**Background**

Pilots who inspect buildings and film outdoors want one small first-person-view (FPV) quadcopter that carries a daylight or a thermal camera. A specialist builder will make about 500 a year and sell them through dealers, who also stock spare parts and do repairs.

**Goals**

- Wheelbase 295 mm, measured motor to motor across the diagonal.
- Lift at least four times the flying weight in short bursts. Each rotor mount bears 17 N of lift.
- Two daylight modules (1920 x 1080) and one thermal module (640 x 480 at 50 frames a second) come with each aircraft. One is fitted and two are spares.
- A module is changed outdoors with hand tools, and the tilt setting is kept. Tilt is set by hand from level to 30° upward.
- The propellers stay out of the picture.
- Frame parts broken around a rotor or the camera can be changed with hand tools and without soldering.

**Constraints**

- Battery: six lithium cells, 22.2 V nominal, up to 550 g, with an XT60 plug and its own strap. Its seat bears 27 N. The aircraft's plug bears 50 N of push or pull, and pulling it must isolate the motors.
- Modules weigh about 25 g and also fit the common 19 mm FPV camera mount, with M2 side holes 8 mm apart.
- Mass without battery, including both spare modules: at most 800 g.
- Standing height without battery: at most 75 mm, for the carrying case.
- Radio control at 915 MHz, video at 5.8 GHz.
- Use in dry weather only.
- Works cost: at most €350 with one daylight module. The thermal module is priced apart.

The designer's answer:

## What the brief comes to in newtons

Counted piece by piece, the aircraft without spares comes to about 635 g. With a 550 g battery it weighs 1.185 x 9.81 = 11.6 N. Four times that is 46 N, or 11.6 N a rotor. I aim for 14 N a rotor and size the mounts for the 17 N asked. The battery's 27 N is 550 g at 5 g. The 50 N on the plug matters most, because the plug stands high on a thin tail.

## Choices of layout

| Choice | Taken | Rejected, and why |
|---|---|---|
| Propeller | 6 inch, 76 mm radius | 7 inch, 89 mm radius: it would strike the tail posts, whose near side is about 86 mm from the motor's axis |
| Rotor rectangle | 223 mm wide, 193 mm long | Square of 208.5 mm: same wheelbase, but the tips pass the tail posts at under 4 mm instead of over 9 mm |
| Arms | Four, clamped between two plates | One cross-shaped plate: one broken arm means stripping the whole aircraft |
| Frame sheet | Phenolic laminate | Carbon-epoxy: several times stiffer, but dearer, and it conducts beside both antennas |
| Video antenna | Leans back 50° from upright | Upright: 24 + 57 = 81 mm, over the 75 mm limit |

The camera sits in a nose cage, with its lens ahead of the front motors. From the lens front, the nearest propeller circle begins 58° off the axis. The daylight sensor is 4.2 mm wide behind a 2.1 mm lens, so an undistorted picture reaches 45° to each side.

## Arms that come off alone

The arms are 5 mm thick and lie between a 3 mm bottom plate and a 2.5 mm mid plate. Three M3 screws pass through each arm. A right arm is a left one turned over, so a dealer stocks two kinds.

The rear arms are the longer ones. At 17 N the plates' edge sees 17 x 96 mm on an 18.7 x 5 mm section, or 21 MPa. The arm screw's hole, 6 mm further in, leaves 15.8 mm of width and sees up to 26 MPa, against roughly 100 MPa for the laminate in bending. Stiffness is the weaker side. Over 96 mm of free length, with I = 172 mm⁴ and 8 GPa, the motor rises 17 x 96³ / (3 x 8000 x 172) = 3.6 mm. With 62 g of motor and propeller on it, the arm swings at about 44 Hz. I chose the laminate for price and radio, so this stays open: if the flight controller can't be tuned round it, the arms must be thicker.

## Top plate, deck and tail

Six hexagon posts make an electronics bay 33 mm high. A 2 mm deck bonded on the top plate lifts the battery clear of the 1.65 mm screw heads. Between the front and middle posts, 27 x 75.5 / 4 = 510 N·mm on about 21 x 4.5 mm gives 7 MPa.

The mid plate runs aft as the tail. A pull of 50 N at 25.5 mm height puts 1,275 N·mm into it. At the two holder screws 21.8 mm of width is left, so the stress is 56 MPa. The notch of the press nuts' holes comes on top, and the printed holder isn't worked out. Both sums are due before release, with a thicker tail or holder if they fail.

## Four direct drives

| Per rotor | Needed | Given |
|---|---|---|
| Torque | 0.16 N·m at 24,500 rpm | 0.18 N·m at 25 A, 0.33 N·m at 45 A |
| Current at full throttle | 23 A | 25 A rated |
| Lift on the bearings | 17 N | the lower of two 685 bearings takes it; static rating about 280 N |

The motor is a 12-slot, 14-pole outrunner of 1300 rpm/V, with no gears. Diagonal rotors share their hand, so the torques cancel. The flux ring is 1.25 mm thick behind the magnets and thinner at its ends, to save mass. Twelve serrations in the bell's seat take the propeller's torque, and an M5 lock nut clamps it.

## Changing a camera without losing its tilt

A bracket on each side turns on an M3 pivot screw in a brass bush. A second screw clamps it in an arc slot, whose ends are the stops at 0 and 30°. At 5 g the 25 g module pulls 1.2 N about 6 mm from the pivot. That is about 7 N·mm, or 0.4 N at the clamp's 16.4 mm radius, which a tightened M3 holds easily.

Cheeks on the module's sides are held by four screws that face forward. The module comes out through the cage's mouth while the brackets stay set. Its 120 mm lead lets the plug come clear of the cage. The rim round the lens stays about 3 mm behind the cage's front edge, from level to 30°.

The cage sides stand in the floor on dry tabs and the top plate clamps them, so either side can be changed, together with the roof rail bonded into it.

## Power, boards and cables

A four-channel speed controller with 40 V transistors sits under the flight controller, on rubber grommets. An eight-wire link joins them. Full throttle draws 4 x 23 = 92 A, but the XT60 bears 60 A steadily, so the flight controller limits the mean to 60 A. Two 12 AWG leads feed the board, and three 18 AWG leads run along each arm. Camera, receiver and video transmitter have four wires each. Stators, bearings, magnets, lenses, radios, antennas and screws are bought.

## How each family is made at 500 a year

| Pieces | Material | Process | What it asks of the shape |
|---|---|---|---|
| Arms, plates, deck, cage | Phenolic laminate | Routed | Flat parts, rounded inside corners, relieved slot corners |
| Posts | Aluminium 6061 | Sawn, turned | Hexagon bar, threads in the ends |
| Roof rails, brackets, cheeks, heat sink | Aluminium 6061 | Milled | Few holdings |
| Camera noses, bodies, covers | Aluminium 6061 | Turned or milled | Common outline for both kinds of module |
| Motor bases; bells | Aluminium 7075; 6061 | Turned, milled | Both bearing seats in one chucking |
| Flux rings; shafts | Mild steel S235; stainless 420 | Turned; shafts ground | Round forms |
| Pivot bushes | Brass C360 | Turned | One chucking |
| Propellers | Polycarbonate | Injection moulded | 1° of draft, reamed bore, one mould per hand |
| Antenna and plug holder | PA12 | Powder printed | No draft or mould |
| Circuit boards | FR4 | Etched, reflowed | Outline set by the mounts |

Only the propellers, 2,000 a year and the part most often broken, justify moulds.

## Assembly and service

Arms and plates are screwed together first. Motors, speed controller, flight controller, radios and tail holder follow. The camera is built into its cage on the bench, and the cage is set into the floor. Posts, back plate, top plate, deck and roof close the frame, and the propellers go on last.

To change an arm, take out its three frame screws and one stack nut, unbolt the motor and slide the arm out sideways. The motor's leads stay soldered.

## Check against the brief

| Target | Verdict |
|---|---|
| Wheelbase 295 mm | Met: √(223² + 193²) = 294.9 mm |
| Four times the weight | To be tested: 56 / 11.6 = 4.8 calculated, in bursts only |
| 17 N a rotor mount | Met for strength, 26 of roughly 100 MPa; the 3.6 mm of flex is to be tested in flight |
| Module set and video formats | Met by the sensors: two daylight, 1920 x 1080; one thermal, 640 x 480 at 50 Hz |
| Module change, tilt kept | Met, but the cheeks move to the new module: eight small screws |
| Tilt 0 to 30° | Met on nominal sizes; at 30° a bracket clears the roof rail by only 0.1 mm, and the pivot's play can take 0.09 mm of it. Rail or bracket must be cut back, and the fit is to be tested |
| Propellers out of the picture | To be tested with the lens's real distortion; if blades show, the lens must be longer |
| Frame repair without soldering | Met for arms and cage; the floor under the camera comes off with twelve screws and four stack nuts |
| Battery seat, 27 N | Met: 7 MPa, same limit as the arms |
| Plug, 50 N; isolation | Not shown yet: tail at 56 MPa before notches, holder without a sum, both to be tested; pulling the plug isolates the motors |
| 19 mm mount, M2 holes | Met: 19 mm wide, holes 8 mm apart; the module's 25 g is to be weighed |
| 800 g without battery | Met: 610 g budgeted; a count of the pieces gives about 685 g, to be weighed |
| Height 75 mm | Met: 66 mm at the antenna |
| 915 MHz and 5.8 GHz | Fitted; range to be tested |
| Dry weather | Met, but for dry weather only: motors, boards and cameras are unsealed |
| €350 | Not costed; phenolic sheet, routing and the printed holder serve it. Parts and labour must be added up before release |

Other trade-offs: the motors' supply has no fuse, so protection rests on the speed controller. A short in that board or its leads isn't covered: whether to fuse the battery lead is a question for the builder, still unanswered. The deck is bonded, so it is replaced together with the top plate. Each bell has to be spun on a balancing machine and trimmed with putty.

design.py (build123d, millimetres) builds the pieces and their assembly, and ends with product, the parts list, where each made piece names the folder of its shop programs. Its other words: bodies: what moves as one, the first standing still; joins: how the copies of a body hold; joints: a tree, each at 0 in the pose drawn; holds_by: the pair that keeps a setting, or hand, or load; stops: copies that meet at the end of a range; cables: drawn only; order: each copy with the way it comes from, and how far; show: about six seconds of the product at work; beside: lies by the product; carries: the load of its use; yearly: how many are made in a year; spec: the ratings, loads, sizes and flows of such a product; drives: what moves each axis; tools: tool points with their payload; balances: it walks, flies, swims or balances. Part 1 of 2:

FILE: design.py
"""FPV quadcopter of 295 mm wheelbase with exchangeable camera modules. The nose points to -y, the aircraft's left to +x."""
from math import atan2, cos, degrees, hypot, pi, radians, sin, sqrt, tan

from build123d import *


UP = (Align.CENTER, Align.CENTER, Align.MIN)
DOWN = (Align.CENTER, Align.CENTER, Align.MAX)
SIDES = (1, -1)  # left, right

# ---- Threads and holes
PITCH = {1.6: 0.35, 2: 0.4, 3: 0.5, 5: 0.8}
M3_CLEAR, M2_CLEAR, M16_CLEAR = 3.2, 2.2, 1.8
PRESS_NUT_HOLE, PRESS_NUT_H = 4.2, 1.5  # shank and body of the M3 self-clinching nut
BUTTON_H = 1.65  # head of ISO 7380 M3: the aircraft stands on these
TAP_RUNOUT = 2  # pitches of core hole under a blind thread

LAMINATE = "phenolic laminate"
BOTTOM_T, ARM_T, MID_T, TOP_T, DECK_T, SIDE_T, ROOF_T, BACK_T = 3, 5, 2.5, 2.5, 2, 3, 3, 2
POST_L, POST_AF, POST_THREAD = 33, 5.5, 7
CAGE_H = 52
Z_BOTTOM = BUTTON_H
Z_ARM = Z_BOTTOM + BOTTOM_T
Z_MID = Z_ARM + ARM_T
Z_BAY = Z_MID + MID_T
Z_TOP = Z_BAY + POST_L
Z_DECK = Z_TOP + TOP_T
Z_ROOF = Z_ARM + CAGE_H

# ---- Plan of the frame: places on the left side, which the right side mirrors
MOTOR_X, MOTOR_Y = 223 / 2, 193 / 2
STACK_Y, STACK_PITCH = -6, 45
STANDARD_PITCH = 30.5  # the usual M3 square of flight electronics
FRONT, REAR = -1, 1
STACK = {end: (STACK_PITCH / 2, STACK_Y + end * STACK_PITCH / 2) for end in (FRONT, REAR)}
SPARE = {end: (STANDARD_PITCH / 2, STACK_Y + end * STANDARD_PITCH / 2) for end in (FRONT, REAR)}  # for a standard stack
ARM_SCREW = {FRONT: (31, -39), REAR: (35.5, 28)}
POST = {FRONT: (20, -46.5), REAR: (24, 29)}
TAIL_POST = (23.5, 86)
ARM_ANGLE = {end: degrees(atan2(end * MOTOR_Y - STACK[end][1], MOTOR_X - STACK[end][0])) for end in (FRONT, REAR)}
ROOT_Y, ROOT_GAP = -7.5, 0.1  # the four roots meet on the centre line and on this line
# Outlines are rows of (x, y, corner radius).
ARM_PAD = [(-60, 8.5, 150), (-24, 7.5, 14), (-11, 13.5, 5), (-1, 12, 6), (14, 16, 2.5), (17.5, 12.5, 2), (12, 5, 5)]  # about the motor, x outward
ARM_ROOT = {FRONT: [(38, -51.5, 10), (15, -51.5, 3), (11, -31, 4), (ROOT_GAP, -24, 2), (ROOT_GAP, ROOT_Y - ROOT_GAP, 2), (26, ROOT_Y - ROOT_GAP, 2), (28, -19, 10)],
            REAR: [(32, 12, 10), (27, ROOT_Y + ROOT_GAP, 2), (ROOT_GAP, ROOT_Y + ROOT_GAP, 2), (ROOT_GAP, 12, 2), (12, 18, 5), (19.5, 33, 3), (27, 33.5, 8)]}
SHAFT_HOLE = 8
WAIST = [(37.5, -47, 5), (40, -34, 4), (28.5, -19, 10), (28.5, 6, 10), (44, 25, 4), (37, 37, 4)]
BOTTOM_EDGE = [(0, -115.5, 80), (25, -112, 3), (25, -52, 3), *WAIST, (20, 37, 4), (12, 30, 6)]
FLOOR_WINDOWS = [[(3, -84, 1.5), (15, -103, 1.5), (15, -66, 1.5)]]
FLOOR_CENTRE_WINDOWS = [[(0, -77, 1.5), (10, -61, 1.5)], [(0, -92, 1.5), (7, -103, 1.5)]]
MID_EDGE = [(24, -51.5, 6), *WAIST, (28, 54, 6), (22.5, 62, 10), (22.5, 76, 8), (28, 83, 4), (27, 91, 4), (16, 95, 5), (14, 108, 4)]
MID_CENTRE_WINDOWS = [[(7, -45, 3), (7, -34, 3)], [(4.5, 57, 3), (4.5, 79, 3)]]
TOP_FRONT_Y = -60
TOP_EDGE = [(24.5, TOP_FRONT_Y, 2), (24.5, 18, 8), (28.5, 25, 3), (28.5, 33, 3), (23.5, 40, 8), (23.5, 76, 8), (28, 83, 3), (27, 91, 3), (19, 91, 4), (11, 80, 10)]
DECK_EDGE = [(14, -42, 2), (22.5, -34, 2), (23.5, 12, 2), (19.5, 20, 3), (20.5, 72, 2)]
DECK_WINDOWS = [[(3, 44, 1), (13.5, 32, 1), (13.5, 56, 1)], [(3, -2, 1), (15.5, -18, 1), (15.5, 13, 1)]]
DECK_CENTRE_WINDOWS = [[(0, 49, 1), (9, 62, 1)], [(0, 5, 1), (13, 22, 1), (0, 39, 1)], [(0, -35, 1), (12.5, -25, 1), (0, -9, 1)]]

# ---- Nose cage; the side plate's rows are (y, height above the floor, corner radius)
CAGE_X = 19.5  # inner face of a side plate
CAGE_REAR_Y, RAMP_Y, RAMP_ANGLE = -56, -61, 45
SHOULDER_H = Z_TOP - Z_ARM  # the top plate bears here and clamps the side plate to the floor
RAMP_L = (CAGE_H - SHOULDER_H) / sin(radians(RAMP_ANGLE))
ROOF_REAR_Y = RAMP_Y - RAMP_L * cos(radians(RAMP_ANGLE))
SIDE_BOW = [(-109.5, CAGE_H, 2), (-117, 45, 12), (-122, 34, 30), (-121, 15, 40), (-112, 0, 0)]
SIDE_WINDOW = [(-78, 39, 2), (-98.5, 40, 1.5), (-98.5, 35, 2), (-90, 33, 3), (-90, 26.5, 3), (-98, 23, 5), (-101.5, 10, 1.5), (-81, 10, 3), (-73, 14, 4), (-72.5, 33, 4)]
SIDE_CRESCENT = [(-103, 41.5, 1), (-111.5, 35, 8), (-113, 27.5, 1), (-104.5, 27.5, 1.5), (-102, 33, 6)]
TAB_YS, TAB_L, TAB_PLAY, TAB_RELIEF = (-102, -68), 10, 0.1, 0.9  # all tabs are dry, so that a broken plate is changed alone
TOP_TAB_Y, TOP_TAB_L, TOP_TAB_FOOT = -54.5, 5, 33  # into the top plate, beside the front post
RAMP_TAB_L, BACK_FOOT = 6, 0.7
ROOF_HALF, FINGER_XS, FINGER_L = 24.5, (11.5, 16), 3.5  # two fingers of the roof hold the back plate on its tabs
ROOF_EDGE = [(8.5, -98, 3), (14.5, -111, 3), (ROOF_HALF, -110, 4), (ROOF_HALF, ROOF_REAR_Y - 0.1, 1), (FINGER_XS[1], ROOF_REAR_Y - 0.1, 1.3),
             (FINGER_XS[1], ROOF_REAR_Y + FINGER_L, 0.5), (FINGER_XS[0], ROOF_REAR_Y + FINGER_L, 0.5), (7.5, -82, 3)]
RAIL_Y, RAIL_L, RAIL_W, RAIL_H = -90.5, 31, 4.5, 3
RAIL_TONGUE, RAIL_TONGUE_H, RAIL_FLARE, RAIL_PLAY = 1.5, 6, 1.5, 0.08
RAIL_POCKET = RAIL_TONGUE + 0.05
ROOF_SCREW_X, ROOF_SCREW_PITCH = 17.8, 23
ROOF_SCREWS = [(ROOF_SCREW_X, RAIL_Y + end * ROOF_SCREW_PITCH / 2) for end in (FRONT, REAR)]

# ---- Camera tilt; a bracket's sizes count forward and up from the pivot
PIVOT_Y, PIVOT_H, TILT = -95, 30, 30
Z_PIVOT = Z_ARM + PIVOT_H
EAR_AHEAD, EAR_UP, EAR_R, EAR_L = 10, 13, 2.5, 5
BUSH_HOLE, BUSH_D, BUSH_BORE, BUSH_EDGE, BUSH_L = 4.5, 4.42, 3.1, 0.15, SIDE_T + 0.2  # the pivot screw is tight on the bush, and the plate stays free
BAR_FRONT, BAR_REAR, BAR_W, PIVOT_R = 13.2, 7, 3.6, 3
CHEEK_T, CHEEK_FLANGE, CHEEK_H, CHEEK_L, CHEEK_PLAY = 2, 1.5, 14, 7.2, 0.1
CHEEK_SCREW_X, CHEEK_SCREW_PITCH, CHEEK_THREAD = 13.3, 8.5, 4.1
CHEEK_LEAD_IN = 0.6  # on the cheek and on its seat: a module centres itself as it is pushed in

# ---- Camera module: the optical axis is z, the joint of nose and body z = 0
CAM_W, CAM_CORNER, CAM_SCREW = 19, 1.2, 14.5  # 19 mm: the standard width of a micro FPV camera
FLANGE_L, NOSE_L, NOSE_D, SCALLOP_R = 4.5, 15, 16.2, 1.7
NOSE_ROOT_D = sqrt(2) * (CAM_W - CAM_CORNER)
SPIGOT_D, SPIGOT_L, APERTURE_D = 16.3, 1, 7.8
LENS_M, LENS_PITCH = 12, 0.5  # M12 x 0.5 board-lens mount
BEZEL_D, LENS_SEAT, LENS_THREAD_END, LENS_BORE_END = 14.3, 12.5, 6.5, 5.3
FOCUS_TRAVEL = 0.4  # the lens screws in this far past its place, or out, and is then locked
BEZEL_FLOOR = LENS_SEAT - FOCUS_TRAVEL
MOUNT_PITCH, MOUNT_THREAD, TOP_THREAD = 8, 3.6, 2.4
BODY_L, CAVITY_W, CAVITY_DIAGONAL, CAVITY_R, BODY_THREAD = 14, 16.4, 17.2, 2.6, 4.2
RIB_PITCH, RIB_FIRST, RIBS, GROOVE_W, GROOVE_DEPTH = 3.2, 1.4, 4, 0.5, 0.25
COVER_T, COVER_NOTCH, COVER_LIP = 2.5, 1.6, 0.8
CAM_BOARD_T, CAM_BOARD_PLAY, CAM_POST_X, CAM_POST_L, CAM_POST_THREAD = 1, 0.2, 5.7, 8, 3
Z_SENSOR_BOARD = -SPIGOT_L - CAM_BOARD_T
Z_PROCESSOR_BOARD = Z_SENSOR_BOARD - CAM_POST_L - CAM_BOARD_T
SENSOR_SIZE, CHIP_SIZE, STACKER_SIZE = (5.8, 4.6, 0.8), (5, 5, 0.9), (5.2, 3)
BOLOMETER_SIZE, SENSOR_POCKET, SENSOR_POCKET_DEPTH = (7.4, 6.6, 1.2), 8.2, 1.6  # a vacuum package round an array of 5.12 x 3.84
CHIP_Y, STACKER_Y, CAM_SOCKET_Y, PAD_T, PAD_SQUEEZE = 3.2, 3, -4.4, 1.5, 0.4
HEAT_BOSS = Z_PROCESSOR_BOARD - CHIP_SIZE[2] - PAD_T + PAD_SQUEEZE + BODY_L
PLUG_WINDOW, FINGER_RECESS, FINGER_RECESS_Y = (7.4, 4.2), (16, 13), -5  # the plug stands 2.4 free in the recess
BARREL_L, BARREL_THREAD, BARREL_RELIEF, SNOUT_D, REAR_GLASS_D = 9.9, 5.4, 1.1, 7.4, 6.4  # lengths from the lens seat
LENS_EDGE, GLUE_GAP = 1.5, 0.05
DAY = dict(head=2.5, glass=9, seat=-0.5, sag=1.3, mouth=10.6, pins=6.8)  # the pin spanner takes it by two notches in its rim
THERMAL = dict(head=1.4, glass=8, seat=-1, sag=1.4, mouth=9.4, pins=5.9)
PIN_HOLE, PIN_DEPTH = 1.2, 0.7
CAMERA_Y = -102
LOOSE_CAMERAS = [((-49, -185), 16), ((-17.5, -197), -56)]

# ---- Motor, 2807 with 12 slots and 14 poles; heights count from the arm
MOTOR_PITCH = 16  # four M3 on a square, one in each lobe of the foot
SPARE_MOTOR_CIRCLE = 19  # the arms are slotted inward to the standard 19 x 19 mount of catalogue 2807 motors
FOOT_T, FOOT_D, LOBE_R, LOBE_FILLET = 3.3, 20, 3.2, 2.6
BEARING, BEARING_RACE, BEARING_PLAY = (5, 11, 5), 6.9, 0.08  # 685
BEARING_SEAT_D = BEARING[1] - 0.01  # N7, a light press
BEARING_ZS, TUBE_D, TUBE_BORE, SHOULDER_D = (2.6, 12.5), 13, 9.6, 15
TUBE_TOP = BEARING_ZS[1] + BEARING[2]
STATOR_D, STATOR_Z, STATOR_H, SLOTS, TOOTH_W, YOKE_D, SHOE_T, COIL_END = 28, 8.5, 7, 12, 2.2, 16.4, 0.9, 2.2
POLES, MAGNET_ARC, MAGNET_H, AIR_GAP = 14, 20, 7.5, 0.2
BELL_D, RING_BORE, RING_Z, RING_TOP, BELL_SPIGOT = 33, 31.2, 6, 18, 2.4
BAND_BORE, COMB_D, SPIGOT_BORE = 30.5, 30.4, 28.8  # behind the magnets the ring is 1.25 thick, which keeps their flux under 1.7 T; its ends stay light
RING_PLAY, COMB_H, MAGNET_SLOT = 0.02, 1.5, 5.5  # the spigot centres the ring, and ends in a comb that spaces the magnets
SERRATIONS, SERRATION_DEPTH, SERRATION_START = 12, 0.25, 3.3  # the propeller's hub is pressed into them and takes its torque there
RIM_TOP, RIM_BORE, RIM_CHAMFER, HUB_D, HUB_Z, CONE_TOP, SEAT_Z = 19.3, 29.2, 0.7, 10, 20, 23, 24
SPOKES, SPOKE_W, WINDOW_RADII, WINDOW_CORNER = 6, 1.8, (5.4, 14.2), 1.3
SHAFT_D, SHAFT_PRESS, COLLAR_D, SHAFT_TOP, SHAFT_TIP, SHAFT_THREAD_Z, END_THREAD = 5, 0.035, 6.8, 39.4, 0.6, 28, 6.5
SHAFT_END, SHAFT_WASHER_D = BEARING_ZS[0] - 0.1, 6  # the washer seats on the shaft, so that its screw cannot load the balls
LEAD_D, LEAD_PITCH, SLEEVE_START, SLEEVE_L, SLEEVE_WALL = 2.2, 2.3, 17, 11, 0.6

# ---- Propeller, 6 x 3.5 inch with three blades; heights count from the hub's middle
BLADES, PROP_HUB_D, PROP_HUB_H, PROP_BORE, PROP_DRAFT, BLADE_LAND = 3, 13.6, 7.5, 5.03, 1, 0.6  # the bore is reamed
HUB_CORES, HUB_CORE_R, HUB_CORE_D, HUB_CORE_DEPTH = 6, 4.65, 1.8, 5.4
# radius, leading edge (y, z), trailing edge (y, z), thickness, camber
BLADE = [(4, 3.6, 1.5, -3.6, -2.3, 2.8, 0.1), (8, 4.2, 1.9, -4.2, -2.6, 2.6, 0.2), (12, 5.6, 2.5, -5.4, -3.1, 2.3, 0.4), (17, 7.7, 3.1, -7.7, -3.8, 2.0, 0.6),
         (23, 8.5, 3.3, -9.2, -4.2, 1.8, 0.7), (31, 8.2, 3.2, -9.2, -3.8, 1.6, 0.7), (40, 7.4, 3.1, -8.4, -2.4, 1.5, 0.6), (50, 6.3, 3.1, -7.3, -0.8, 1.45, 0.5),
         (60, 5.0, 3.1, -6.1, 0.5, 1.4, 0.3), (68, 3.9, 3.1, -5.1, 1.2, 1.3, 0.2), (73, 2.9, 3.0, -4.5, 1.6, 1.3, 0.15), (76, 0.8, 2.7, -4.0, 1.8, 1.2, 0.1)]
# Diagonal rotors share their hand, so that the torques cancel: name, side, end, hand (1: anticlockwise), angle of the first blade
ROTORS = [("front left", 1, FRONT, -1, 24), ("front right", -1, FRONT, 1, 40), ("rear right", -1, REAR, -1, 26), ("rear left", 1, REAR, 1, 46)]

# ---- Electronics; places on a board count from the stack's centre
BOARD_T, BOARD_GAP, WASHER_T = 1.6, 7, 0.5
DAMPER_D, DAMPER_NECK = 6.5, 4  # M3 stack grommets line the boards' holes, so that no board touches a screw
LOW_DAMPER, HIGH_DAMPER = (3, 2), (BOARD_GAP - 2, 1.2)  # rubber below and above the board
Z_ESC = Z_BAY + PRESS_NUT_H + LOW_DAMPER[0]
Z_FC = Z_ESC + BOARD_T + BOARD_GAP
Z_STACK_WASHER = Z_FC + BOARD_T + HIGH_DAMPER[1]
FC_W, ESC_W, ESC_FRONT, ESC_REAR, ESC_WING, BOARD_R = 53, 58, -33, 28.5, 19, 3.5
PAD_PITCH, BATTERY_PAD_X, BATTERY_PAD_Y = 6.2, 4.5, 24.5
MOTOR_PAD_YS = [(k - 2.5) * PAD_PITCH for k in range(6)]
TRANSISTOR_X, TRANSISTOR_SIZE, SINK_TAPE = 20.6, (6, 5, 1), 0.5
SINK_W, SINK_L, SINK_H, SINK_BASE, FINS, FIN_T = 47, 36, 3.6, 1.5, 11, 1
SINK_RELIEF_W, SINK_RELIEF = 35, 0.7  # between its two feet it clears the chips
ESC_SOCKET, FC_ESC_SOCKET, FC_CAMERA_SOCKET, FC_RADIO_SOCKET = (8, -29.8), (8, -22.5), (-8, -22.5), (-7.5, 23)
SOCKET_H, SOCKET_DEEP, PLUG_H, PLUG_IN = 4.3, 2.9, 5, 3  # JST SH, 1 mm pitch
CAP_D, CAP_L, CAP_X, CAP_Y, CAP_LEG_PITCH, CAP_LEG_D, CAP_LEG_L = 12.5, 20, -14, 23, 5, 0.6, 5
CAP_TIE_Y, Z_CAP, TIE_W, TIE_T = CAP_Y + 15, Z_ESC + BOARD_T + CAP_LEG_D / 2, 2.5, 1
CAP_TIE_SLOTS = [(CAP_X + s * (CAP_D + TIE_T) / 2, CAP_TIE_Y) for s in SIDES]
# XT60E-M panel plug, screwed to the antenna holder; it faces aft, 20 inboard of the nearest blade tip
XT60_SIZE, XT60_PITCH, XT60_KEY, XT60_CUP, XT60_FLANGE, XT60_SCREW_PITCH = (15.6, 16, 8), 7.2, 2.5, (4.4, 4), (34, 2, 12), 25
XT60_X, XT60_Y, XT60_H, PLUG_WALL, PLUG_RIB, INSERT_D, INSERT_L = 8, 94.5, 25.5, 5, 2, 4, 4
XT60_SCREWS = [(s * XT60_SCREW_PITCH / 2, 0) for s in SIDES]
VTX_Y, VTX_W, VTX_H, VTX_LIFT = 70, 36, 10.5, 6
RECEIVER_SIZE, RECEIVER_X = (12, 22, 4.6), -12
DIPOLE_Y, DIPOLE_L, DIPOLE_ROD, DIPOLE_HUB_D, DIPOLE_HUB_L, DIPOLE_STEM_D, DIPOLE_STEM_L = 92, 162, 2.6, 4, 66, 3.2, 5
HOLDER_W, HOLDER_T, HOLDER_SCREW, HOLDER_WALL, HOLDER_NECK, HOLDER_GAP = 26, 4, (9.5, 101), 3, 15, 8.5
SMA_Y, SMA_H, MAST_ANGLE, SMA_HOLE, SMA_D = 116, 12, 40, 6.5, 6.35  # SMA bulkhead, 1/4-36
SMA_AF, SMA_HEX_H, PRINT_PLAY = 8, 2, 0.2
MAST_L, MAST_D, MAST_CAP_D, MAST_CAP_L = 41, 4.4, 15, 16


# ---------------------------------------------------------------- Sketch helpers
def rounded(rows):
    """A face through rows of (x, y, corner radius)."""
    if sum(a[0] * b[1] - b[0] * a[1] for a, b in zip(rows, rows[1:] + rows[:1])) < 0:
        rows = rows[::-1]
    with BuildSketch() as face:
        Polygon(*[row[:2] for row in rows], align=None)
        for x, y, radius in rows:
            if radius:
                fillet(face.vertices().sort_by_distance((x, y, 0))[0], radius)
    return face.sketch


def other_side(rows):
    return [(-x, *rest) for x, *rest in rows]


def whole(half):
    """The outline that is symmetric about x = 0, from its left half."""
    return half + other_side([row for row in half if row[0]])[::-1]


def pairs(*points):
    return [(side * x, y) for x, y in points for side in SIDES]


def windows(beside, centred):
    return [rounded(rows) for rows in (*beside, *map(other_side, beside), *map(whole, centred))]


def polar(radius, angle):
    return radius * cos(radians(angle)), radius * sin(radians(angle))


def chamfered_square(width, corner, radius=0):
    a, b = width / 2, width / 2 - corner
    return rounded(whole([(b, -a, radius), (a, -b, radius), (a, b, radius), (b, a, radius)]))


def cavity_outline(play=0):
    width, diagonal = CAVITY_W - 2 * play, CAVITY_DIAGONAL - 2 * play
    return chamfered_square(width, width - diagonal / sqrt(2), CAVITY_R - play)


def turned(profile):
    """A solid about z from its half section of (radius, z)."""
    with BuildPart() as solid:
        with BuildSketch(Plane.XZ):
            Polygon(*profile, align=None)
        revolve(axis=Axis.Z)
    return solid.part


def core_depth(m, depth):
    return depth + TAP_RUNOUT * PITCH[m]


def tapped_hole(m, depth):
    """The room of a blind tapped hole below z = 0: thread, core hole and drill point."""
    core, end = (m - PITCH[m]) / 2, core_depth(m, depth)
    return turned([(0, 0), (m / 2, 0), (m / 2, -depth), (core, -depth), (core, -end), (0, -end - core * tan(radians(31)))])


def dogbone_slot(width, length):
    with BuildSketch() as slot:
        Rectangle(width, length)
        with GridLocations(width - TAB_RELIEF, length - TAB_RELIEF, 2, 2):
            Circle(TAB_RELIEF)
    return slot.sketch


# ---------------------------------------------------------------- Frame
SANDWICH_HOLES = pairs(*POST.values(), *SPARE.values())
CAGE_SLOTS = pairs(*[(CAGE_X + SIDE_T / 2, y) for y in TAB_YS])
VTX_SCREWS = pairs(*[(STANDARD_PITCH / 2, VTX_Y + end * STANDARD_PITCH / 2) for end in (FRONT, REAR)])
POSTS = pairs(*POST.values(), TAIL_POST)
MOTOR_HOLES = [(x * MOTOR_PITCH / 2, y * MOTOR_PITCH / 2) for x in SIDES for y in SIDES]


def make_bottom_plate():
    with BuildPart() as plate:
        with BuildSketch():
            add(rounded(whole(BOTTOM_EDGE)))
            add(windows(FLOOR_WINDOWS, FLOOR_CENTRE_WINDOWS), mode=Mode.SUBTRACT)
            with Locations(*CAGE_SLOTS):
                add(dogbone_slot(SIDE_T + TAB_PLAY, TAB_L + TAB_PLAY), mode=Mode.SUBTRACT)
        extrude(amount=BOTTOM_T)
        with Locations(*SANDWICH_HOLES, *pairs(*STACK.values())):
            Hole(M3_CLEAR / 2)
        with Locations(*pairs(*ARM_SCREW.values())):
            Hole(PRESS_NUT_HOLE / 2)
    return plate.part


def on_arm(end, x, y, *rest):
    """A place of the plan in the left arm's own coordinates: the motor at the origin, x outward."""
    p = Vector(x - MOTOR_X, y - end * MOTOR_Y).rotate(Axis.Z, -ARM_ANGLE[end])
    return (p.X, p.Y, *rest)


def arm(end):
    pad = ARM_PAD + [(x, -y, radius) for x, y, radius in ARM_PAD[::-1]]
    inner, outer = SPARE_MOTOR_CIRCLE / 2, MOTOR_PITCH / sqrt(2)
    with BuildPart() as part:
        with BuildSketch():
            add(rounded(pad + [on_arm(end, *row) for row in ARM_ROOT[end]]))
            with PolarLocations((inner + outer) / 2, 4, 45):
                SlotCenterToCenter(outer - inner, M3_CLEAR, mode=Mode.SUBTRACT)
        extrude(amount=ARM_T)
        with Locations(*[on_arm(end, *holes[end]) for holes in (STACK, SPARE, ARM_SCREW, POST)]):
            Hole(M3_CLEAR / 2)
        Hole(SHAFT_HOLE / 2)
    return part.part


def make_front_arm():
    return arm(FRONT)


def make_rear_arm():
    return arm(REAR)


def make_mid_plate():
    with BuildPart() as plate:
        with BuildSketch():
            add(rounded(whole(MID_EDGE)))
            add(windows([], MID_CENTRE_WINDOWS), mode=Mode.SUBTRACT)
            with Locations(*CAP_TIE_SLOTS):
                SlotOverall(TIE_W + 2.5, TIE_T + 1, rotation=90, mode=Mode.SUBTRACT)
        extrude(amount=MID_T)
        with Locations(*SANDWICH_HOLES, *VTX_SCREWS, *pairs(*ARM_SCREW.values(), TAIL_POST)):
            Hole(M3_CLEAR / 2)
        with Locations(*pairs(*STACK.values(), HOLDER_SCREW)):
            Hole(PRESS_NUT_HOLE / 2)
    return plate.part


def make_top_plate():
    with BuildPart() as plate:
        with BuildSketch():
            add(rounded(whole(TOP_EDGE)))
            add(windows(DECK_WINDOWS, DECK_CENTRE_WINDOWS), mode=Mode.SUBTRACT)
            with Locations(*pairs((CAGE_X + SIDE_T / 2, TOP_TAB_Y))):
                add(dogbone_slot(SIDE_T + TAB_PLAY, TOP_TAB_L + TAB_PLAY), mode=Mode.SUBTRACT)
        extrude(amount=TOP_T)
        with Locations(*POSTS):
            Hole(M3_CLEAR / 2)
    return plate.part


def make_battery_deck():
    with BuildPart() as plate:
        with BuildSketch():
            add(rounded(whole(DECK_EDGE)))
            add(windows(DECK_WINDOWS, DECK_CENTRE_WINDOWS), mode=Mode.SUBTRACT)
        extrude(amount=DECK_T)
    return plate.part


def on_ramp(along, out=0):
    """(y, height) of a place along the side plate's slanted edge, and out from it."""
    (dy, dh), (oy, oh) = polar(along, 180 - RAMP_ANGLE), polar(out, 90 - RAMP_ANGLE)
    return RAMP_Y + dy + oy, SHOULDER_H + dh + oh


def dovetail(play=0, over=0):
    """The roof rail's tongue, hanging from y = 0."""
    top, foot, neck = RAIL_L / 2 + play, -RAIL_TONGUE_H - play, -RAIL_H
    return rounded(whole([(top + RAIL_FLARE + 0.5, foot, 1 + play), (top, neck, 2 - play), (top, over, over / 3)]))


def rail_pocket():
    with BuildSketch() as pocket:
        with Locations((RAIL_Y, CAGE_H)):
            add(dovetail(RAIL_PLAY, over=3))
    return pocket.sketch


def make_left_cage_side():
    """Lies flat: x is the aircraft's y, y the height above the floor, and the inner face is z = 0."""
    tab_ends = [y + end * TAB_L / 2 for y in TAB_YS for end in (FRONT, REAR)]
    ramp_tab = [RAMP_L / 2 + end * RAMP_TAB_L / 2 for end in (-1, 1)]
    tab_front, tab_rear, tab_top = TOP_TAB_Y - TOP_TAB_L / 2, TOP_TAB_Y + TOP_TAB_L / 2, SHOULDER_H + TOP_T - 0.2
    ear = Vector(-EAR_AHEAD, -EAR_UP)
    with BuildPart() as plate:
        with BuildSketch():
            add(rounded([(CAGE_REAR_Y, 0, 0), (CAGE_REAR_Y, TOP_TAB_FOOT, 4), (tab_rear, SHOULDER_H - 2, 2), (tab_rear, tab_top, 0.6), (tab_front, tab_top, 0.6),
                         (tab_front, SHOULDER_H, 0), (RAMP_Y, SHOULDER_H, 1), (ROOF_REAR_Y, CAGE_H, 0), *SIDE_BOW]))
            with Locations(*[(y, 0) for y in TAB_YS]):
                RectangleRounded(TAB_L, 2 * (BOTTOM_T - 0.2), 0.6)
            with Locations(on_ramp(RAMP_L / 2)):
                RectangleRounded(RAMP_TAB_L, 2 * BACK_T, 0.6, rotation=-RAMP_ANGLE)
            with Locations(*[(y + end * TAB_RELIEF, 0) for y, end in zip(tab_ends, (FRONT, REAR) * 2)], *[on_ramp(s + end * TAB_RELIEF) for s, end in zip(ramp_tab, (-1, 1))],
                           (tab_front - TAB_RELIEF / 2, SHOULDER_H + TAB_RELIEF / 2)):
                Circle(TAB_RELIEF, mode=Mode.SUBTRACT)  # reliefs at the tabs' roots
            add([rounded(SIDE_WINDOW), rounded(SIDE_CRESCENT)], mode=Mode.SUBTRACT)
            slack = degrees((M3_CLEAR - 3) / 2 / ear.length)  # the slot's ends are the tilt stops
            track = Edge.make_circle(ear.length, Plane((PIVOT_Y, PIVOT_H, 0)), *[degrees(atan2(ear.Y, ear.X)) + a for a in (slack - TILT, -slack)])
            SlotArc(track, M3_CLEAR, mode=Mode.SUBTRACT)
        extrude(amount=SIDE_T)
        with Locations((PIVOT_Y, PIVOT_H)):
            Hole(BUSH_HOLE / 2)
        extrude(rail_pocket(), RAIL_POCKET, mode=Mode.SUBTRACT)
    return plate.part


def make_right_cage_side():
    with BuildPart() as plate:
        add(mirror(make_left_cage_side(), Plane.XY, mode=Mode.PRIVATE))
    return plate.part


def make_cage_roof():
    with BuildPart() as plate:
        with BuildSketch():
            add(rounded(whole(ROOF_EDGE)))
        extrude(amount=ROOF_T)
        with Locations(*pairs(*ROOF_SCREWS)):
            Hole(M3_CLEAR / 2)
    return plate.part


def make_cage_back():
    """Ties the side plates together on their slanted edges; y runs up the slant. Its foot is caught by the top plate, its head by the roof's fingers."""
    step, under_finger = FINGER_XS[1] + 1.5, RAMP_L - BACK_T - 0.05
    with BuildPart() as plate:
        with BuildSketch():
            add(rounded(whole([(ROOF_HALF, BACK_FOOT, 1), (ROOF_HALF, RAMP_L, 1), (step, RAMP_L, 0.5), (step, under_finger, 1), (FINGER_XS[0] - 1, under_finger, 2), (7.5, RAMP_L / 2, 3)])))
            with Locations(*pairs((CAGE_X + SIDE_T / 2, RAMP_L / 2))):
                add(dogbone_slot(SIDE_T + TAB_PLAY, RAMP_TAB_L + TAB_PLAY), mode=Mode.SUBTRACT)
        extrude(amount=BACK_T)
    return plate.part


RAIL_HOLES = [(end * ROOF_SCREW_PITCH / 2, 0, ROOF_SCREW_X - CAGE_X) for end in (FRONT, REAR)]


def make_roof_rail():
    """Gives the roof screws their thread; its tongue (z > 0) locks into the side plate's pocket."""
    with BuildPart() as rail:
        with BuildSketch():
            add(dovetail())
        extrude(amount=RAIL_TONGUE)
        Box(RAIL_L, RAIL_H, RAIL_W, align=(Align.CENTER, Align.MAX, Align.MAX))
        with Locations(*[Plane(p, z_dir=(0, 1, 0)) for p in RAIL_HOLES]):
            Cylinder(3 / 2, RAIL_H, align=DOWN, mode=Mode.SUBTRACT)
    return rail.part


def make_post():
    with BuildPart() as post:
        with BuildSketch():
            RegularPolygon(POST_AF / 2, 6, major_radius=False)
        extrude(amount=POST_L)
        with Locations(Pos(0, 0, POST_L), Rot(180, 0, 0)):
            add(tapped_hole(3, POST_THREAD), mode=Mode.SUBTRACT)
    return post.part


# ---------------------------------------------------------------- Camera mount
BRACKET_IN = CAM_W / 2 + CHEEK_T + CHEEK_PLAY
BRACKET_W = CAGE_X - BRACKET_IN
BRACKET_HOLES = [(0, 0), (EAR_AHEAD, EAR_UP), (EAR_AHEAD, -EAR_UP)]
BAR_SEAT, SEAT_HALF = BAR_FRONT - CHEEK_FLANGE, CHEEK_H / 2 + CHEEK_PLAY
CHEEK_SCREWS = [(s * CHEEK_SCREW_PITCH / 2, CHEEK_SCREW_X) for s in SIDES]


def bracket_side_view():
    top = EAR_UP + EAR_R
    half = [(BAR_FRONT, SEAT_HALF, 0), (EAR_AHEAD + EAR_R, top, EAR_R - 0.1), (EAR_AHEAD - EAR_R, top, EAR_R - 0.1), (BAR_REAR, PIVOT_R, 3), (-PIVOT_R, PIVOT_R, PIVOT_R - 0.1)]
    return rounded(half + [(x, -y, radius) for x, y, radius in half[::-1]])


def bracket_waist():
    """Seen from the front (height, width): the hollow between the ears on the outer side."""
    return rounded(whole([(CHEEK_H / 2 + 1, BAR_W, 4), (EAR_UP - EAR_R, BRACKET_W - 1.5, 3), (EAR_UP - EAR_R, BRACKET_W + 4, 0)]))


def bracket_ear_relief():
    """Seen from the front: what the upper ear leaves free on the inner side."""
    step, start = BRACKET_W - EAR_L, SEAT_HALF
    return [(start, -4, 0), (start, 0, 0), (start + step, step, 2), (EAR_UP + 7, step, 0), (EAR_UP + 7, -4, 0)]


def make_camera_bracket():
    """x points forward from the pivot, y up, z outward from the inner face."""
    with BuildPart() as bracket:
        with BuildSketch():
            add(bracket_side_view())
        extrude(amount=BRACKET_W)
        with BuildSketch(Plane.YZ.offset(BAR_FRONT)):
            add([bracket_waist(), rounded(bracket_ear_relief()), rounded(other_side(bracket_ear_relief()))])
        extrude(amount=PIVOT_R + 1 - BAR_FRONT, mode=Mode.SUBTRACT)
        with BuildSketch():
            half = [(BAR_SEAT, SEAT_HALF), (BAR_FRONT - CHEEK_LEAD_IN, SEAT_HALF), (BAR_FRONT, SEAT_HALF + CHEEK_LEAD_IN)]  # seat of the cheek
            Polygon(*half, *[(x, -y) for x, y in half[::-1]], align=None)
        extrude(amount=BRACKET_W, mode=Mode.SUBTRACT)
        with Locations(*BRACKET_HOLES):
            Hole(3 / 2)
        with Locations(*[Plane((BAR_SEAT, y, x - BRACKET_IN), z_dir=(1, 0, 0)) for y, x in CHEEK_SCREWS]):
            add(tapped_hole(1.6, CHEEK_THREAD), mode=Mode.SUBTRACT)
    return bracket.part


def make_pivot_bush():
    with BuildPart() as bush:
        Cylinder(BUSH_D / 2, BUSH_L, align=UP)
        chamfer(bush.edges().sort_by(Axis.Z)[-1], BUSH_EDGE)
        Hole(BUSH_BORE / 2)
    return bush.part


CHEEK_W = BRACKET_IN + BAR_W - CAM_W / 2
CHEEK_HOLES = [(PIVOT_Y - CAMERA_Y + FLANGE_L / 2, s * MOUNT_PITCH / 2) for s in SIDES]
SUNK_HEAD_D = 4.5


def make_camera_cheek():
    """Stays on the camera when that is drawn out forward. x and y as on the bracket, z outward from the camera's side."""
    front = (Align.MAX, Align.CENTER, Align.MIN)
    with BuildPart() as cheek:
        with Locations((BAR_FRONT, 0)):
            Box(CHEEK_L, CHEEK_H, CHEEK_T, align=front)
            Box(CHEEK_FLANGE, CHEEK_H, CHEEK_W, align=front)
        chamfer(cheek.edges().group_by(Axis.X)[0].sort_by(Axis.Z)[-1], CHEEK_LEAD_IN)
        with Locations(*[(x, y, CHEEK_T) for x, y in CHEEK_HOLES]):
            Cone(M2_CLEAR / 2, SUNK_HEAD_D / 2, (SUNK_HEAD_D - M2_CLEAR) / 2, align=DOWN, mode=Mode.SUBTRACT)
            Cylinder(M2_CLEAR / 2, CHEEK_T, align=DOWN, mode=Mode.SUBTRACT)
        with Locations(*[Plane((BAR_FRONT, y, x - CAM_W / 2), z_dir=(1, 0, 0)) for y, x in CHEEK_SCREWS]):
            Cylinder(M16_CLEAR / 2, CHEEK_FLANGE, align=DOWN, mode=Mode.SUBTRACT)
    return cheek.part


# ---------------------------------------------------------------- Camera module
CORNERS = [(x * CAM_SCREW / 2, y * CAM_SCREW / 2) for x in SIDES for y in SIDES]
CAM_POSTS = pairs((CAM_POST_X, 0))
# mouth, outward direction and thread depth of the M2 mounting holes
MOUNT_HOLES = [((side * CAM_W / 2, s * MOUNT_PITCH / 2, FLANGE_L / 2), (side, 0, 0), MOUNT_THREAD) for side in SIDES for s in SIDES] + \
              [((s * MOUNT_PITCH / 2, CAM_W / 2, FLANGE_L / 2), (0, 1, 0), TOP_THREAD) for s in SIDES]
GROOVE_ZS = [-RIB_FIRST - k * RIB_PITCH for k in range(RIBS)]


def corner_notches():
    """Room for the four screw heads, open to the corners."""
    with BuildSketch() as notches:
        with PolarLocations(CAM_SCREW / sqrt(2), 4, 45):
            SlotCenterPoint((3, 0), (0, 0), 2 * SCALLOP_R)
    return notches.sketch


def sensor_pocket():
    with BuildSketch() as pocket:
        RectangleRounded(SENSOR_POCKET, SENSOR_POCKET, 1.3)
    return pocket.sketch


def plug_window():
    with BuildSketch() as window:
        with Locations((0, CAM_SOCKET_Y)):
            RectangleRounded(*PLUG_WINDOW, 0.9)
    return window.sketch


def finger_recess():
    with BuildSketch() as recess:
        with Locations((0, FINGER_RECESS_Y)):
            RectangleRounded(*FINGER_RECESS, 2)
    return recess.sketch


def make_camera_nose():
    core = (LENS_M - LENS_PITCH) / 2
    with BuildPart() as nose:
        add(turned([(APERTURE_D / 2, -SPIGOT_L), (SPIGOT_D / 2, -SPIGOT_L), (SPIGOT_D / 2, 0), (NOSE_ROOT_D / 2, 0), (NOSE_ROOT_D / 2, FLANGE_L), (NOSE_D / 2, NOSE_L),
                    (BEZEL_D / 2, NOSE_L), (BEZEL_D / 2, BEZEL_FLOOR), (LENS_M / 2, BEZEL_FLOOR), (LENS_M / 2, LENS_THREAD_END), (core, LENS_THREAD_END), (core, LENS_BORE_END),
                    (APERTURE_D / 2, LENS_BORE_END)]))
        Box(CAM_W, CAM_W, 3 * NOSE_L, mode=Mode.INTERSECT)
        with BuildSketch(Plane.XY.offset(FLANGE_L)):
            add(corner_notches())
        extrude(amount=NOSE_L, mode=Mode.SUBTRACT)
        with BuildSketch(Plane.XY.offset(-SPIGOT_L)):
            add(sensor_pocket())
        extrude(amount=SENSOR_POCKET_DEPTH, mode=Mode.SUBTRACT)
        with Locations(*CORNERS):
            Hole(M16_CLEAR / 2)
        for mouth, outward, depth in MOUNT_HOLES:
            with Locations(Plane(mouth, z_dir=outward)):
                add(tapped_hole(2, depth), mode=Mode.SUBTRACT)
        with Locations(*[Location((x, y, -SPIGOT_L), (180, 0, 0)) for x, y in CAM_POSTS]):
            add(tapped_hole(2, CAM_POST_THREAD), mode=Mode.SUBTRACT)
    return nose.part


def make_camera_body():
    with BuildPart() as body:
        with BuildSketch():
            add(chamfered_square(CAM_W, CAM_CORNER))
            add(cavity_outline(), mode=Mode.SUBTRACT)
        extrude(amount=-BODY_L)
        with BuildSketch(*[Plane.XY.offset(z) for z in GROOVE_ZS]):
            Rectangle(CAM_W + 2, CAM_W + 2)
            add(chamfered_square(CAM_W - 2 * GROOVE_DEPTH, CAM_CORNER), mode=Mode.SUBTRACT)
        extrude(amount=-GROOVE_W, mode=Mode.SUBTRACT)
        with Locations(*CORNERS, *[Location((x, y, -BODY_L), (180, 0, 0)) for x, y in CORNERS]):
            add(tapped_hole(1.6, BODY_THREAD), mode=Mode.SUBTRACT)
    return body.part


def make_camera_cover():
    """The face that meets the body is z = 0. Like the open motors and boards it is for dry weather, and has no seal. Its boss takes the processor's heat"""
    with BuildPart() as cover:
        with BuildSketch():
            add(chamfered_square(CAM_W, CAM_CORNER))
        extrude(amount=-COVER_T)
        with BuildSketch():
            add(cavity_outline(0.05))
        extrude(amount=COVER_LIP)
        with BuildSketch():
            with Locations((0, CHIP_Y)):
                RectangleRounded(CHIP_SIZE[0] + 1, CHIP_SIZE[1] + 1, 1)
        extrude(amount=HEAT_BOSS)
        extrude(plug_window(), COVER_T, both=True, mode=Mode.SUBTRACT)
        with BuildSketch(Plane.XY.offset(-COVER_T)):
            add([corner_notches(), finger_recess()])
        extrude(amount=COVER_NOTCH, mode=Mode.SUBTRACT)
        with Locations(*CORNERS):
            Hole(M16_CLEAR / 2)
    return cover.part


def camera_board():
    with BuildPart() as board:
        with BuildSketch():
            add(cavity_outline(CAM_BOARD_PLAY))
        extrude(amount=CAM_BOARD_T)
        with Locations(*CAM_POSTS):
            Hole(M2_CLEAR / 2)
    return board.part


def make_sensor_board():
    return camera_board()


def make_thermal_board():
    return camera_board()


def make_processor_board():
    return camera_board()


# ---------------------------------------------------------------- Motor and propeller
def motor_foot():
    reach = MOTOR_PITCH / sqrt(2)
    with BuildSketch() as foot:
        Circle(FOOT_D / 2)
        for angle in (45, -45):
            SlotCenterToCenter(2 * reach, 2 * LOBE_R, rotation=angle)
        fillet([v for v in foot.vertices() if abs(hypot(v.X, v.Y) - FOOT_D / 2) < 0.01 and abs(v.Y) > 1], LOBE_FILLET)
    return foot.sketch


LEAD_IN = 0.3


def make_motor_base():
    seat, tube, low = BEARING_SEAT_D / 2, TUBE_D / 2, BEARING_ZS[0] + BEARING[2]
    with BuildPart() as base:
        with BuildSketch():
            add(motor_foot())
        extrude(amount=FOOT_T)
        add(turned([(0, FOOT_T), (SHOULDER_D / 2, FOOT_T), (SHOULDER_D / 2, STATOR_Z), (tube, STATOR_Z), (tube, TUBE_TOP - LEAD_IN), (tube - LEAD_IN, TUBE_TOP), (0, TUBE_TOP)]))
        add(turned([(0, 0), (seat + LEAD_IN, 0), (seat, LEAD_IN), (seat, low), (TUBE_BORE / 2, low), (TUBE_BORE / 2, BEARING_ZS[1]), (seat, BEARING_ZS[1]),
                    (seat, TUBE_TOP - LEAD_IN), (seat + LEAD_IN, TUBE_TOP), (0, TUBE_TOP)]), mode=Mode.SUBTRACT)
        with Locations(*MOTOR_HOLES):
            Hole(3 / 2)
    return base.part


def bell_windows():
    inner, outer = WINDOW_RADII
    with BuildSketch() as openings:
        Circle(outer)
        Circle(inner, mode=Mode.SUBTRACT)
        with PolarLocations(outer / 2, SPOKES):
            Rectangle(outer + 2, SPOKE_W, mode=Mode.SUBTRACT)
        fillet(openings.vertices(), WINDOW_CORNER)
    return openings.sketch


BELL_Z, BELL_SPIGOT_D = RING_TOP - BELL_SPIGOT, RING_BORE - RING_PLAY
COMB_Z, BAND_Z, BAND_STEP = BELL_Z - COMB_H, BELL_Z - MAGNET_H, (RING_BORE - BAND_BORE) / 2
BELL_SPIGOT_SIDE = [(COMB_D / 2, COMB_Z), (COMB_D / 2, BELL_Z), (BELL_SPIGOT_D / 2, BELL_Z + (BELL_SPIGOT_D - COMB_D) / 2), (BELL_SPIGOT_D / 2, RING_TOP), (BELL_D / 2, RING_TOP)]
RING_SEATS = [(RING_BORE / 2 + LEAD_IN, RING_TOP), (RING_BORE / 2, RING_TOP - LEAD_IN), (RING_BORE / 2, BELL_Z), (BAND_BORE / 2, BELL_Z - BAND_STEP), (BAND_BORE / 2, BAND_Z)]
RING_SKIRT = [(RING_BORE / 2, BAND_Z - BAND_STEP), (RING_BORE / 2, RING_Z)]
BELL_UNDERSIDE = [(SPIGOT_BORE / 2, COMB_Z), (SPIGOT_BORE / 2, RING_TOP), (HUB_D / 2 + 1, HUB_Z), (SHAFT_D / 2 + LEAD_IN, HUB_Z), (SHAFT_D / 2, HUB_Z + LEAD_IN)]
BELL_TOPSIDE = [(HUB_D / 2, SEAT_Z), (HUB_D / 2, CONE_TOP), (RIM_BORE / 2, RIM_TOP), (BELL_D / 2 - RIM_CHAMFER, RIM_TOP), (BELL_D / 2, RIM_TOP - RIM_CHAMFER)]


def magnet_slots():
    with BuildSketch() as slots:
        with PolarLocations(SPIGOT_BORE / 2, POLES, MAGNET_ARC / 2):
            Rectangle(4, MAGNET_SLOT)
    return slots.sketch


def serration():
    """A vee groove along x, from its conical start out past the seat's edge."""
    with BuildPart() as groove:
        with BuildSketch(Plane.YZ):
            Polygon((0, -SERRATION_DEPTH), (SERRATION_DEPTH, 0), (-SERRATION_DEPTH, 0), align=None)
        extrude(amount=HUB_D / 2)
        Cone(0, SERRATION_DEPTH, SERRATION_DEPTH, align=DOWN)
    return groove.part


def make_motor_bell():
    with BuildPart() as bell:
        add(turned(BELL_UNDERSIDE + [(SHAFT_D / 2, SEAT_Z)] + BELL_TOPSIDE + BELL_SPIGOT_SIDE[::-1]))
        with BuildSketch():
            add(bell_windows())
        extrude(amount=SEAT_Z, mode=Mode.SUBTRACT)
        with BuildSketch(Plane.XY.offset(COMB_Z)):
            add(magnet_slots())
        extrude(amount=COMB_H, mode=Mode.SUBTRACT)
        with Locations((0, 0, SEAT_Z)), PolarLocations(SERRATION_START, SERRATIONS):
            add(serration(), mode=Mode.SUBTRACT)
    return bell.part


def make_flux_ring():
    outside = BELL_D / 2
    return turned([(outside - LEAD_IN, RING_Z), (outside, RING_Z + LEAD_IN), (outside, RING_TOP), *RING_SEATS, *RING_SKIRT])


def make_motor_shaft():
    r, seat = SHAFT_D / 2, (SHAFT_D + SHAFT_PRESS) / 2
    with BuildPart() as shaft:
        add(turned([(0, SHAFT_END), (r - LEAD_IN, SHAFT_END), (r, SHAFT_END + LEAD_IN), (r, TUBE_TOP), (COLLAR_D / 2, TUBE_TOP), (COLLAR_D / 2, HUB_Z), (seat, HUB_Z),
                    (seat, SEAT_Z - LEAD_IN), (r, SEAT_Z), (r, SHAFT_TOP - SHAFT_TIP), (r - SHAFT_TIP, SHAFT_TOP), (0, SHAFT_TOP)]))
        with Locations(Location((0, 0, SHAFT_END), (180, 0, 0))):
            add(tapped_hole(3, END_THREAD), mode=Mode.SUBTRACT)
    return shaft.part


def blade_line(row, hand, share):
    """(y, z) on a blade's camber line, share of the chord behind the leading edge."""
    _, y0, z0, y1, z1, _, camber = row
    return hand * (y0 + (y1 - y0) * share), z0 + (z1 - z0) * share + 4 * camber * share * (1 - share)


def blade_section(row, hand):
    """An aerofoil that is thickest at a third of its chord and ends in two narrow lands."""
    shares = [0, 0.05, 0.16, 0.35, 0.55, 0.76, 0.92, 1]
    with BuildSketch(Plane.YZ.offset(row[0])) as section:
        with BuildLine():
            skins = [[(y, z + way * (BLADE_LAND + (row[5] - BLADE_LAND) * max(sin(pi * s ** 0.7), 0) ** 0.6) / 2) for s in shares for y, z in [blade_line(row, hand, s)]] for way in (1, -1)]
            for skin in skins:
                Spline(*skin)
            Line(skins[0][0], skins[1][0])
            Line(skins[0][-1], skins[1][-1])
        make_face()
    return section.sketch

def propeller_blank(hand):
    """Hub and blades, without the bore."""
    half, hub = PROP_HUB_H / 2, PROP_HUB_D / 2
    lean = half * tan(radians(PROP_DRAFT))
    with BuildPart() as blade:
        loft([blade_section(row, hand) for row in BLADE])
    with BuildPart() as prop:
        add(turned([(0, -half), (hub - lean - LEAD_IN, -half), (hub - lean, LEAD_IN - half), (hub, 0), (hub - lean, half - LEAD_IN), (hub - lean - LEAD_IN, half), (0, half)]))
        with PolarLocations(0, BLADES):
            add(blade.part)
        with Locations((0, 0, -half)), PolarLocations(HUB_CORE_R, HUB_CORES):
            Cone(HUB_CORE_D / 2, HUB_CORE_D / 2 - HUB_CORE_DEPTH * tan(radians(PROP_DRAFT)), HUB_CORE_DEPTH, align=UP, mode=Mode.SUBTRACT)
    return prop.part


def propeller(hand):
    with BuildPart() as prop:
        add(propeller_blank(hand))
        Hole(PROP_BORE / 2)
    return prop.part


def make_ccw_propeller():
    return propeller(1)


def make_cw_propeller():
    return propeller(-1)


# ---------------------------------------------------------------- Boards and antenna holder
def stack_board(outline):
    with BuildPart() as board:
        with BuildSketch():
            add(rounded(whole(outline)))
        extrude(amount=BOARD_T)
        with GridLocations(STACK_PITCH, STACK_PITCH, 2, 2):
            Hole(DAMPER_NECK / 2)
    return board.part


def make_speed_controller():
    a, b = FC_W / 2, ESC_W / 2
    return stack_board([(14, ESC_FRONT, 2), (18, -a, 2), (a, -a, BOARD_R), (a, -ESC_WING, 1), (b, -ESC_WING, 1), (b, ESC_WING, 1), (a, ESC_WING, 1), (a, a, BOARD_R), (21, a, 2), (19, ESC_REAR, 2)])


def make_flight_controller():
    return stack_board([(FC_W / 2, -FC_W / 2, BOARD_R), (FC_W / 2, FC_W / 2, BOARD_R)])


FIN_PITCH = (SINK_W - FIN_T) / (FINS - 1)


def sink_grooves():
    with BuildSketch() as grooves:
        with GridLocations(FIN_PITCH, 1, FINS - 1, 1):
            SlotCenterToCenter(SINK_L + FIN_PITCH, FIN_PITCH - FIN_T, rotation=90)
    return grooves.sketch


def make_heat_sink():
    """Lies on both rows of transistors; its fins run with the flight."""
    with BuildPart() as sink:
        Box(SINK_W, SINK_L, SINK_H, align=UP)
        with BuildSketch(Plane.XY.offset(SINK_BASE)):
            add(sink_grooves())
        extrude(amount=SINK_H, mode=Mode.SUBTRACT)
        Box(SINK_RELIEF_W, SINK_L, SINK_RELIEF, align=UP, mode=Mode.SUBTRACT)
    return sink.part


def xt60_section(play=0):
    """The XT60's key: the chamfered side, toward +x, is minus."""
    w, h = XT60_SIZE[0] / 2 + play, XT60_SIZE[2] / 2 + play
    return rounded([(-w, -h, 0.5), (w - XT60_KEY, -h, 0.5), (w, XT60_KEY - h, 0.5), (w, h - XT60_KEY, 0.5), (w - XT60_KEY, h, 0.5), (-w, h, 0.5)])


PLUG_PANEL = Plane((XT60_X, XT60_Y, XT60_H), x_dir=(1, 0, 0), z_dir=(0, -1, 0))  # aft face of the holder's upright, looking into it
MAST = Plane((0, SMA_Y, SMA_H), x_dir=(1, 0, 0), z_dir=(0, *polar(1, MAST_ANGLE)))  # outer face of the holder's wall


def make_antenna_holder():
    """Clamps the dipole to the tail and carries the SMA socket and the battery plug; z = 0 is the mid plate's top."""
    front, saddle = DIPOLE_Y - DIPOLE_HUB_D, DIPOLE_HUB_D + 1.6
    knee, apron = HOLDER_SCREW[1] + 5, HOLDER_NECK / 2
    foot, crown = MAST.from_local_coords((0, apron, 0)), MAST.from_local_coords((0, 0, -HOLDER_WALL))
    wing, brow = XT60_FLANGE[0] / 2, XT60_FLANGE[2] / 2 + 0.5
    with BuildPart() as holder:
        with BuildSketch():
            add(rounded(whole([(HOLDER_W / 2, front, 2), (HOLDER_W / 2, knee, 3), (HOLDER_NECK / 2, knee + 4, 0)])))
        extrude(amount=HOLDER_T)
        with Locations((0, DIPOLE_Y)):
            Box(HOLDER_W - 4, 2 * DIPOLE_HUB_D, saddle, align=UP)
        with BuildSketch(Plane.YZ):
            Polygon((knee, 0), (foot.Y - 3, 0), (foot.Y, foot.Z), (SMA_Y, SMA_H), (crown.Y, crown.Z), (knee, HOLDER_T), align=None)
        extrude(amount=HOLDER_NECK / 2, both=True)
        with Locations((0, HOLDER_SCREW[1] - 2)):
            Box(HOLDER_GAP, 30, 30, align=(Align.CENTER, Align.MIN, Align.MIN), mode=Mode.SUBTRACT)  # leaves two gussets
        with BuildSketch(MAST):
            Circle(HOLDER_NECK / 2)
            Rectangle(HOLDER_NECK, apron, align=(Align.CENTER, Align.MIN))
        extrude(amount=-HOLDER_WALL - SMA_HEX_H)
        with BuildSketch(MAST.offset(-HOLDER_WALL)):
            RegularPolygon((SMA_AF + PRINT_PLAY) / 2, 6, major_radius=False, rotation=30)  # keeps the socket from turning
        extrude(amount=-SMA_HEX_H, mode=Mode.SUBTRACT)
        with BuildSketch(PLUG_PANEL):
            add(rounded([(-wing, saddle - XT60_H, 0), (HOLDER_W / 2 - 2 - XT60_X, saddle - XT60_H, 0), (wing, -brow, 4), (wing, brow, 4), (-wing, brow, 4)]))
            add(xt60_section(PRINT_PLAY), mode=Mode.SUBTRACT)
            with Locations(*XT60_SCREWS):
                Circle(INSERT_D / 2, mode=Mode.SUBTRACT)
        extrude(amount=PLUG_WALL)
        with BuildSketch(Plane.YZ.offset(HOLDER_GAP / 2)):
            Polygon((XT60_Y, HOLDER_T), (knee, HOLDER_T), (crown.Y, crown.Z), (XT60_Y, XT60_H - brow), align=None)  # braces the upright against the plug's push and pull
        extrude(amount=PLUG_RIB)
        with Locations(MAST):
            Cylinder(SMA_HOLE / 2, HOLDER_WALL, align=DOWN, mode=Mode.SUBTRACT)
        with BuildSketch(Plane.YZ):
            with Locations((DIPOLE_Y, 0)):
                SlotOverall(2 * DIPOLE_HUB_D, DIPOLE_HUB_D + 0.4, rotation=90)
        extrude(amount=HOLDER_W, both=True, mode=Mode.SUBTRACT)
        with Locations(*pairs(HOLDER_SCREW)):
            Hole(M3_CLEAR / 2 + 0.1)
        with Locations((0, DIPOLE_Y)):
            Box(DIPOLE_STEM_D + 0.4, 2 * DIPOLE_HUB_D, DIPOLE_HUB_D - 0.3, align=(Align.CENTER, Align.MAX, Align.MIN), mode=Mode.SUBTRACT)  # keys the dipole by its stem
    return holder.part


# ---------------------------------------------------------------- Bought parts
def hexagon(across_flats, z0, z1):
    with BuildPart() as prism:
        with BuildSketch(Plane.XY.offset(z0)):
            RegularPolygon(across_flats / 2, 6, major_radius=False)
        extrude(amount=z1 - z0)
        corner, cut = across_flats * 0.59, across_flats * 0.06
        add(turned([(0, z0), (corner - 1.5 * cut, z0), (corner, z0 + cut), (corner, z1 - cut), (corner - 1.5 * cut, z1), (0, z1)]), mode=Mode.INTERSECT)
    return prism.part


def ring(bore, outside, height, z=0):
    return turned([(bore / 2, z), (outside / 2, z), (outside / 2, z + height), (bore / 2, z + height)])


def socket_screw(m, length, head, key):
    """head: the half section from the shank outward and up."""
    top = head[-1][1]
    with BuildPart() as screw:
        add(turned([(0, -length), (0.38 * m, -length), (m / 2, 0.12 * m - length), *head, (0, top)]))
        with BuildSketch(Plane.XY.offset(top)):
            RegularPolygon(key / 2, 6, major_radius=False)
        extrude(amount=-0.4 * m, mode=Mode.SUBTRACT)
    return screw.part


def make_button_screw(length):
    with BuildPart() as screw:
        add(socket_screw(3, length, [(1.5, 0), (2.85, 0), (2.85, BUTTON_H)], 2))
        with BuildSketch(Plane.XZ):
            with BuildLine():
                ThreePointArc((2.85, 0.25), (2.2, 1.08), (1.25, BUTTON_H))
                Polyline((1.25, BUTTON_H), (1.25, 2), (3, 2), (3, 0.25), (2.85, 0.25))
            make_face()
        revolve(axis=Axis.Z, mode=Mode.SUBTRACT)
    return screw.part


def make_cap_screw(m, length):
    r, key = {1.6: (1.5, 1.5), 2: (1.9, 1.5), 3: (2.75, 2.5)}[m]
    return socket_screw(m, length, [(m / 2, 0), (r, 0), (r, 0.9 * m), (r - 0.1 * m, m)], key)


def make_sunk_screw(length):
    return socket_screw(2, length, [(1, 1 - SUNK_HEAD_D / 2), (SUNK_HEAD_D / 2, 0)], 1.3)


def make_set_screw(length):
    return socket_screw(3, length, [(1.5, 0)], 1.5)


def nut(m, across_flats, height):
    with BuildPart() as part:
        add(hexagon(across_flats, 0, height))
        Hole(m / 2)
    return part.part


def make_press_nut():
    return turned([(1.5, -0.9), (PRESS_NUT_HOLE / 2, -0.9), (PRESS_NUT_HOLE / 2, 0), (3.15, 0), (3.15, PRESS_NUT_H), (1.5, PRESS_NUT_H)])


def make_propeller_nut():
    with BuildPart() as part:
        add(turned([(0, 0), (5.9, 0), (5.9, 0.7), (4, 1.4), (3.9, 6.5), (3.3, 7.3), (0, 7.3)]))
        add(hexagon(8, 0.7, 5.4))
        Hole(SHAFT_D / 2)
    return part.part


def make_stator_core():
    with BuildPart() as core:
        with BuildSketch(Plane.XY.offset(STATOR_Z)):
            Circle(STATOR_D / 2)
            Circle(STATOR_D / 2 - SHOE_T, mode=Mode.SUBTRACT)
            with PolarLocations(STATOR_D / 2, SLOTS, 180 / SLOTS):
                Rectangle(4, 1.4, mode=Mode.SUBTRACT)
            with PolarLocations(0, SLOTS):
                Rectangle(STATOR_D / 2 - SHOE_T / 2, TOOTH_W, align=(Align.MIN, Align.CENTER))
            Circle(YOKE_D / 2)
            Circle((TUBE_D + GLUE_GAP) / 2, mode=Mode.SUBTRACT)
        extrude(amount=STATOR_H)
    return core.part


def make_stator_windings():
    """Twelve coils, tied together by the ring of their phase links."""
    middle = STATOR_Z + STATOR_H / 2
    with BuildPart() as coil:
        for radius, end in ((YOKE_D / 2 + 0.2, COIL_END - 0.5), (STATOR_D / 2 - SHOE_T - 0.5, COIL_END)):
            width = 2 * radius * tan(pi / SLOTS) - 0.4
            with BuildSketch(Plane((radius, 0, middle), x_dir=(0, 1, 0), z_dir=(1, 0, 0))):
                RectangleRounded(width, STATOR_H + 2 * end, 0.42 * width)
        loft()
        with Locations((0, 0, middle)):
            Box(STATOR_D, TOOTH_W, STATOR_H, mode=Mode.SUBTRACT)
    with BuildPart() as windings:
        with PolarLocations(0, SLOTS):
            add(coil.part)
        add(ring(YOKE_D + 1, YOKE_D + 3.4, 1.2, STATOR_Z - COIL_END))
    return windings.part


def make_magnet():
    with BuildPart() as magnet:
        with BuildSketch(Plane.XZ):
            with Locations((STATOR_D / 2 + AIR_GAP, BELL_Z)):
                Rectangle((BAND_BORE - GLUE_GAP - STATOR_D) / 2 - AIR_GAP, MAGNET_H, align=(Align.MIN, Align.MAX))
        revolve(axis=Axis.Z, revolution_arc=MAGNET_ARC)
    return magnet.part


SLEEVE_H = LEAD_D + 0.2 + 2 * SLEEVE_WALL
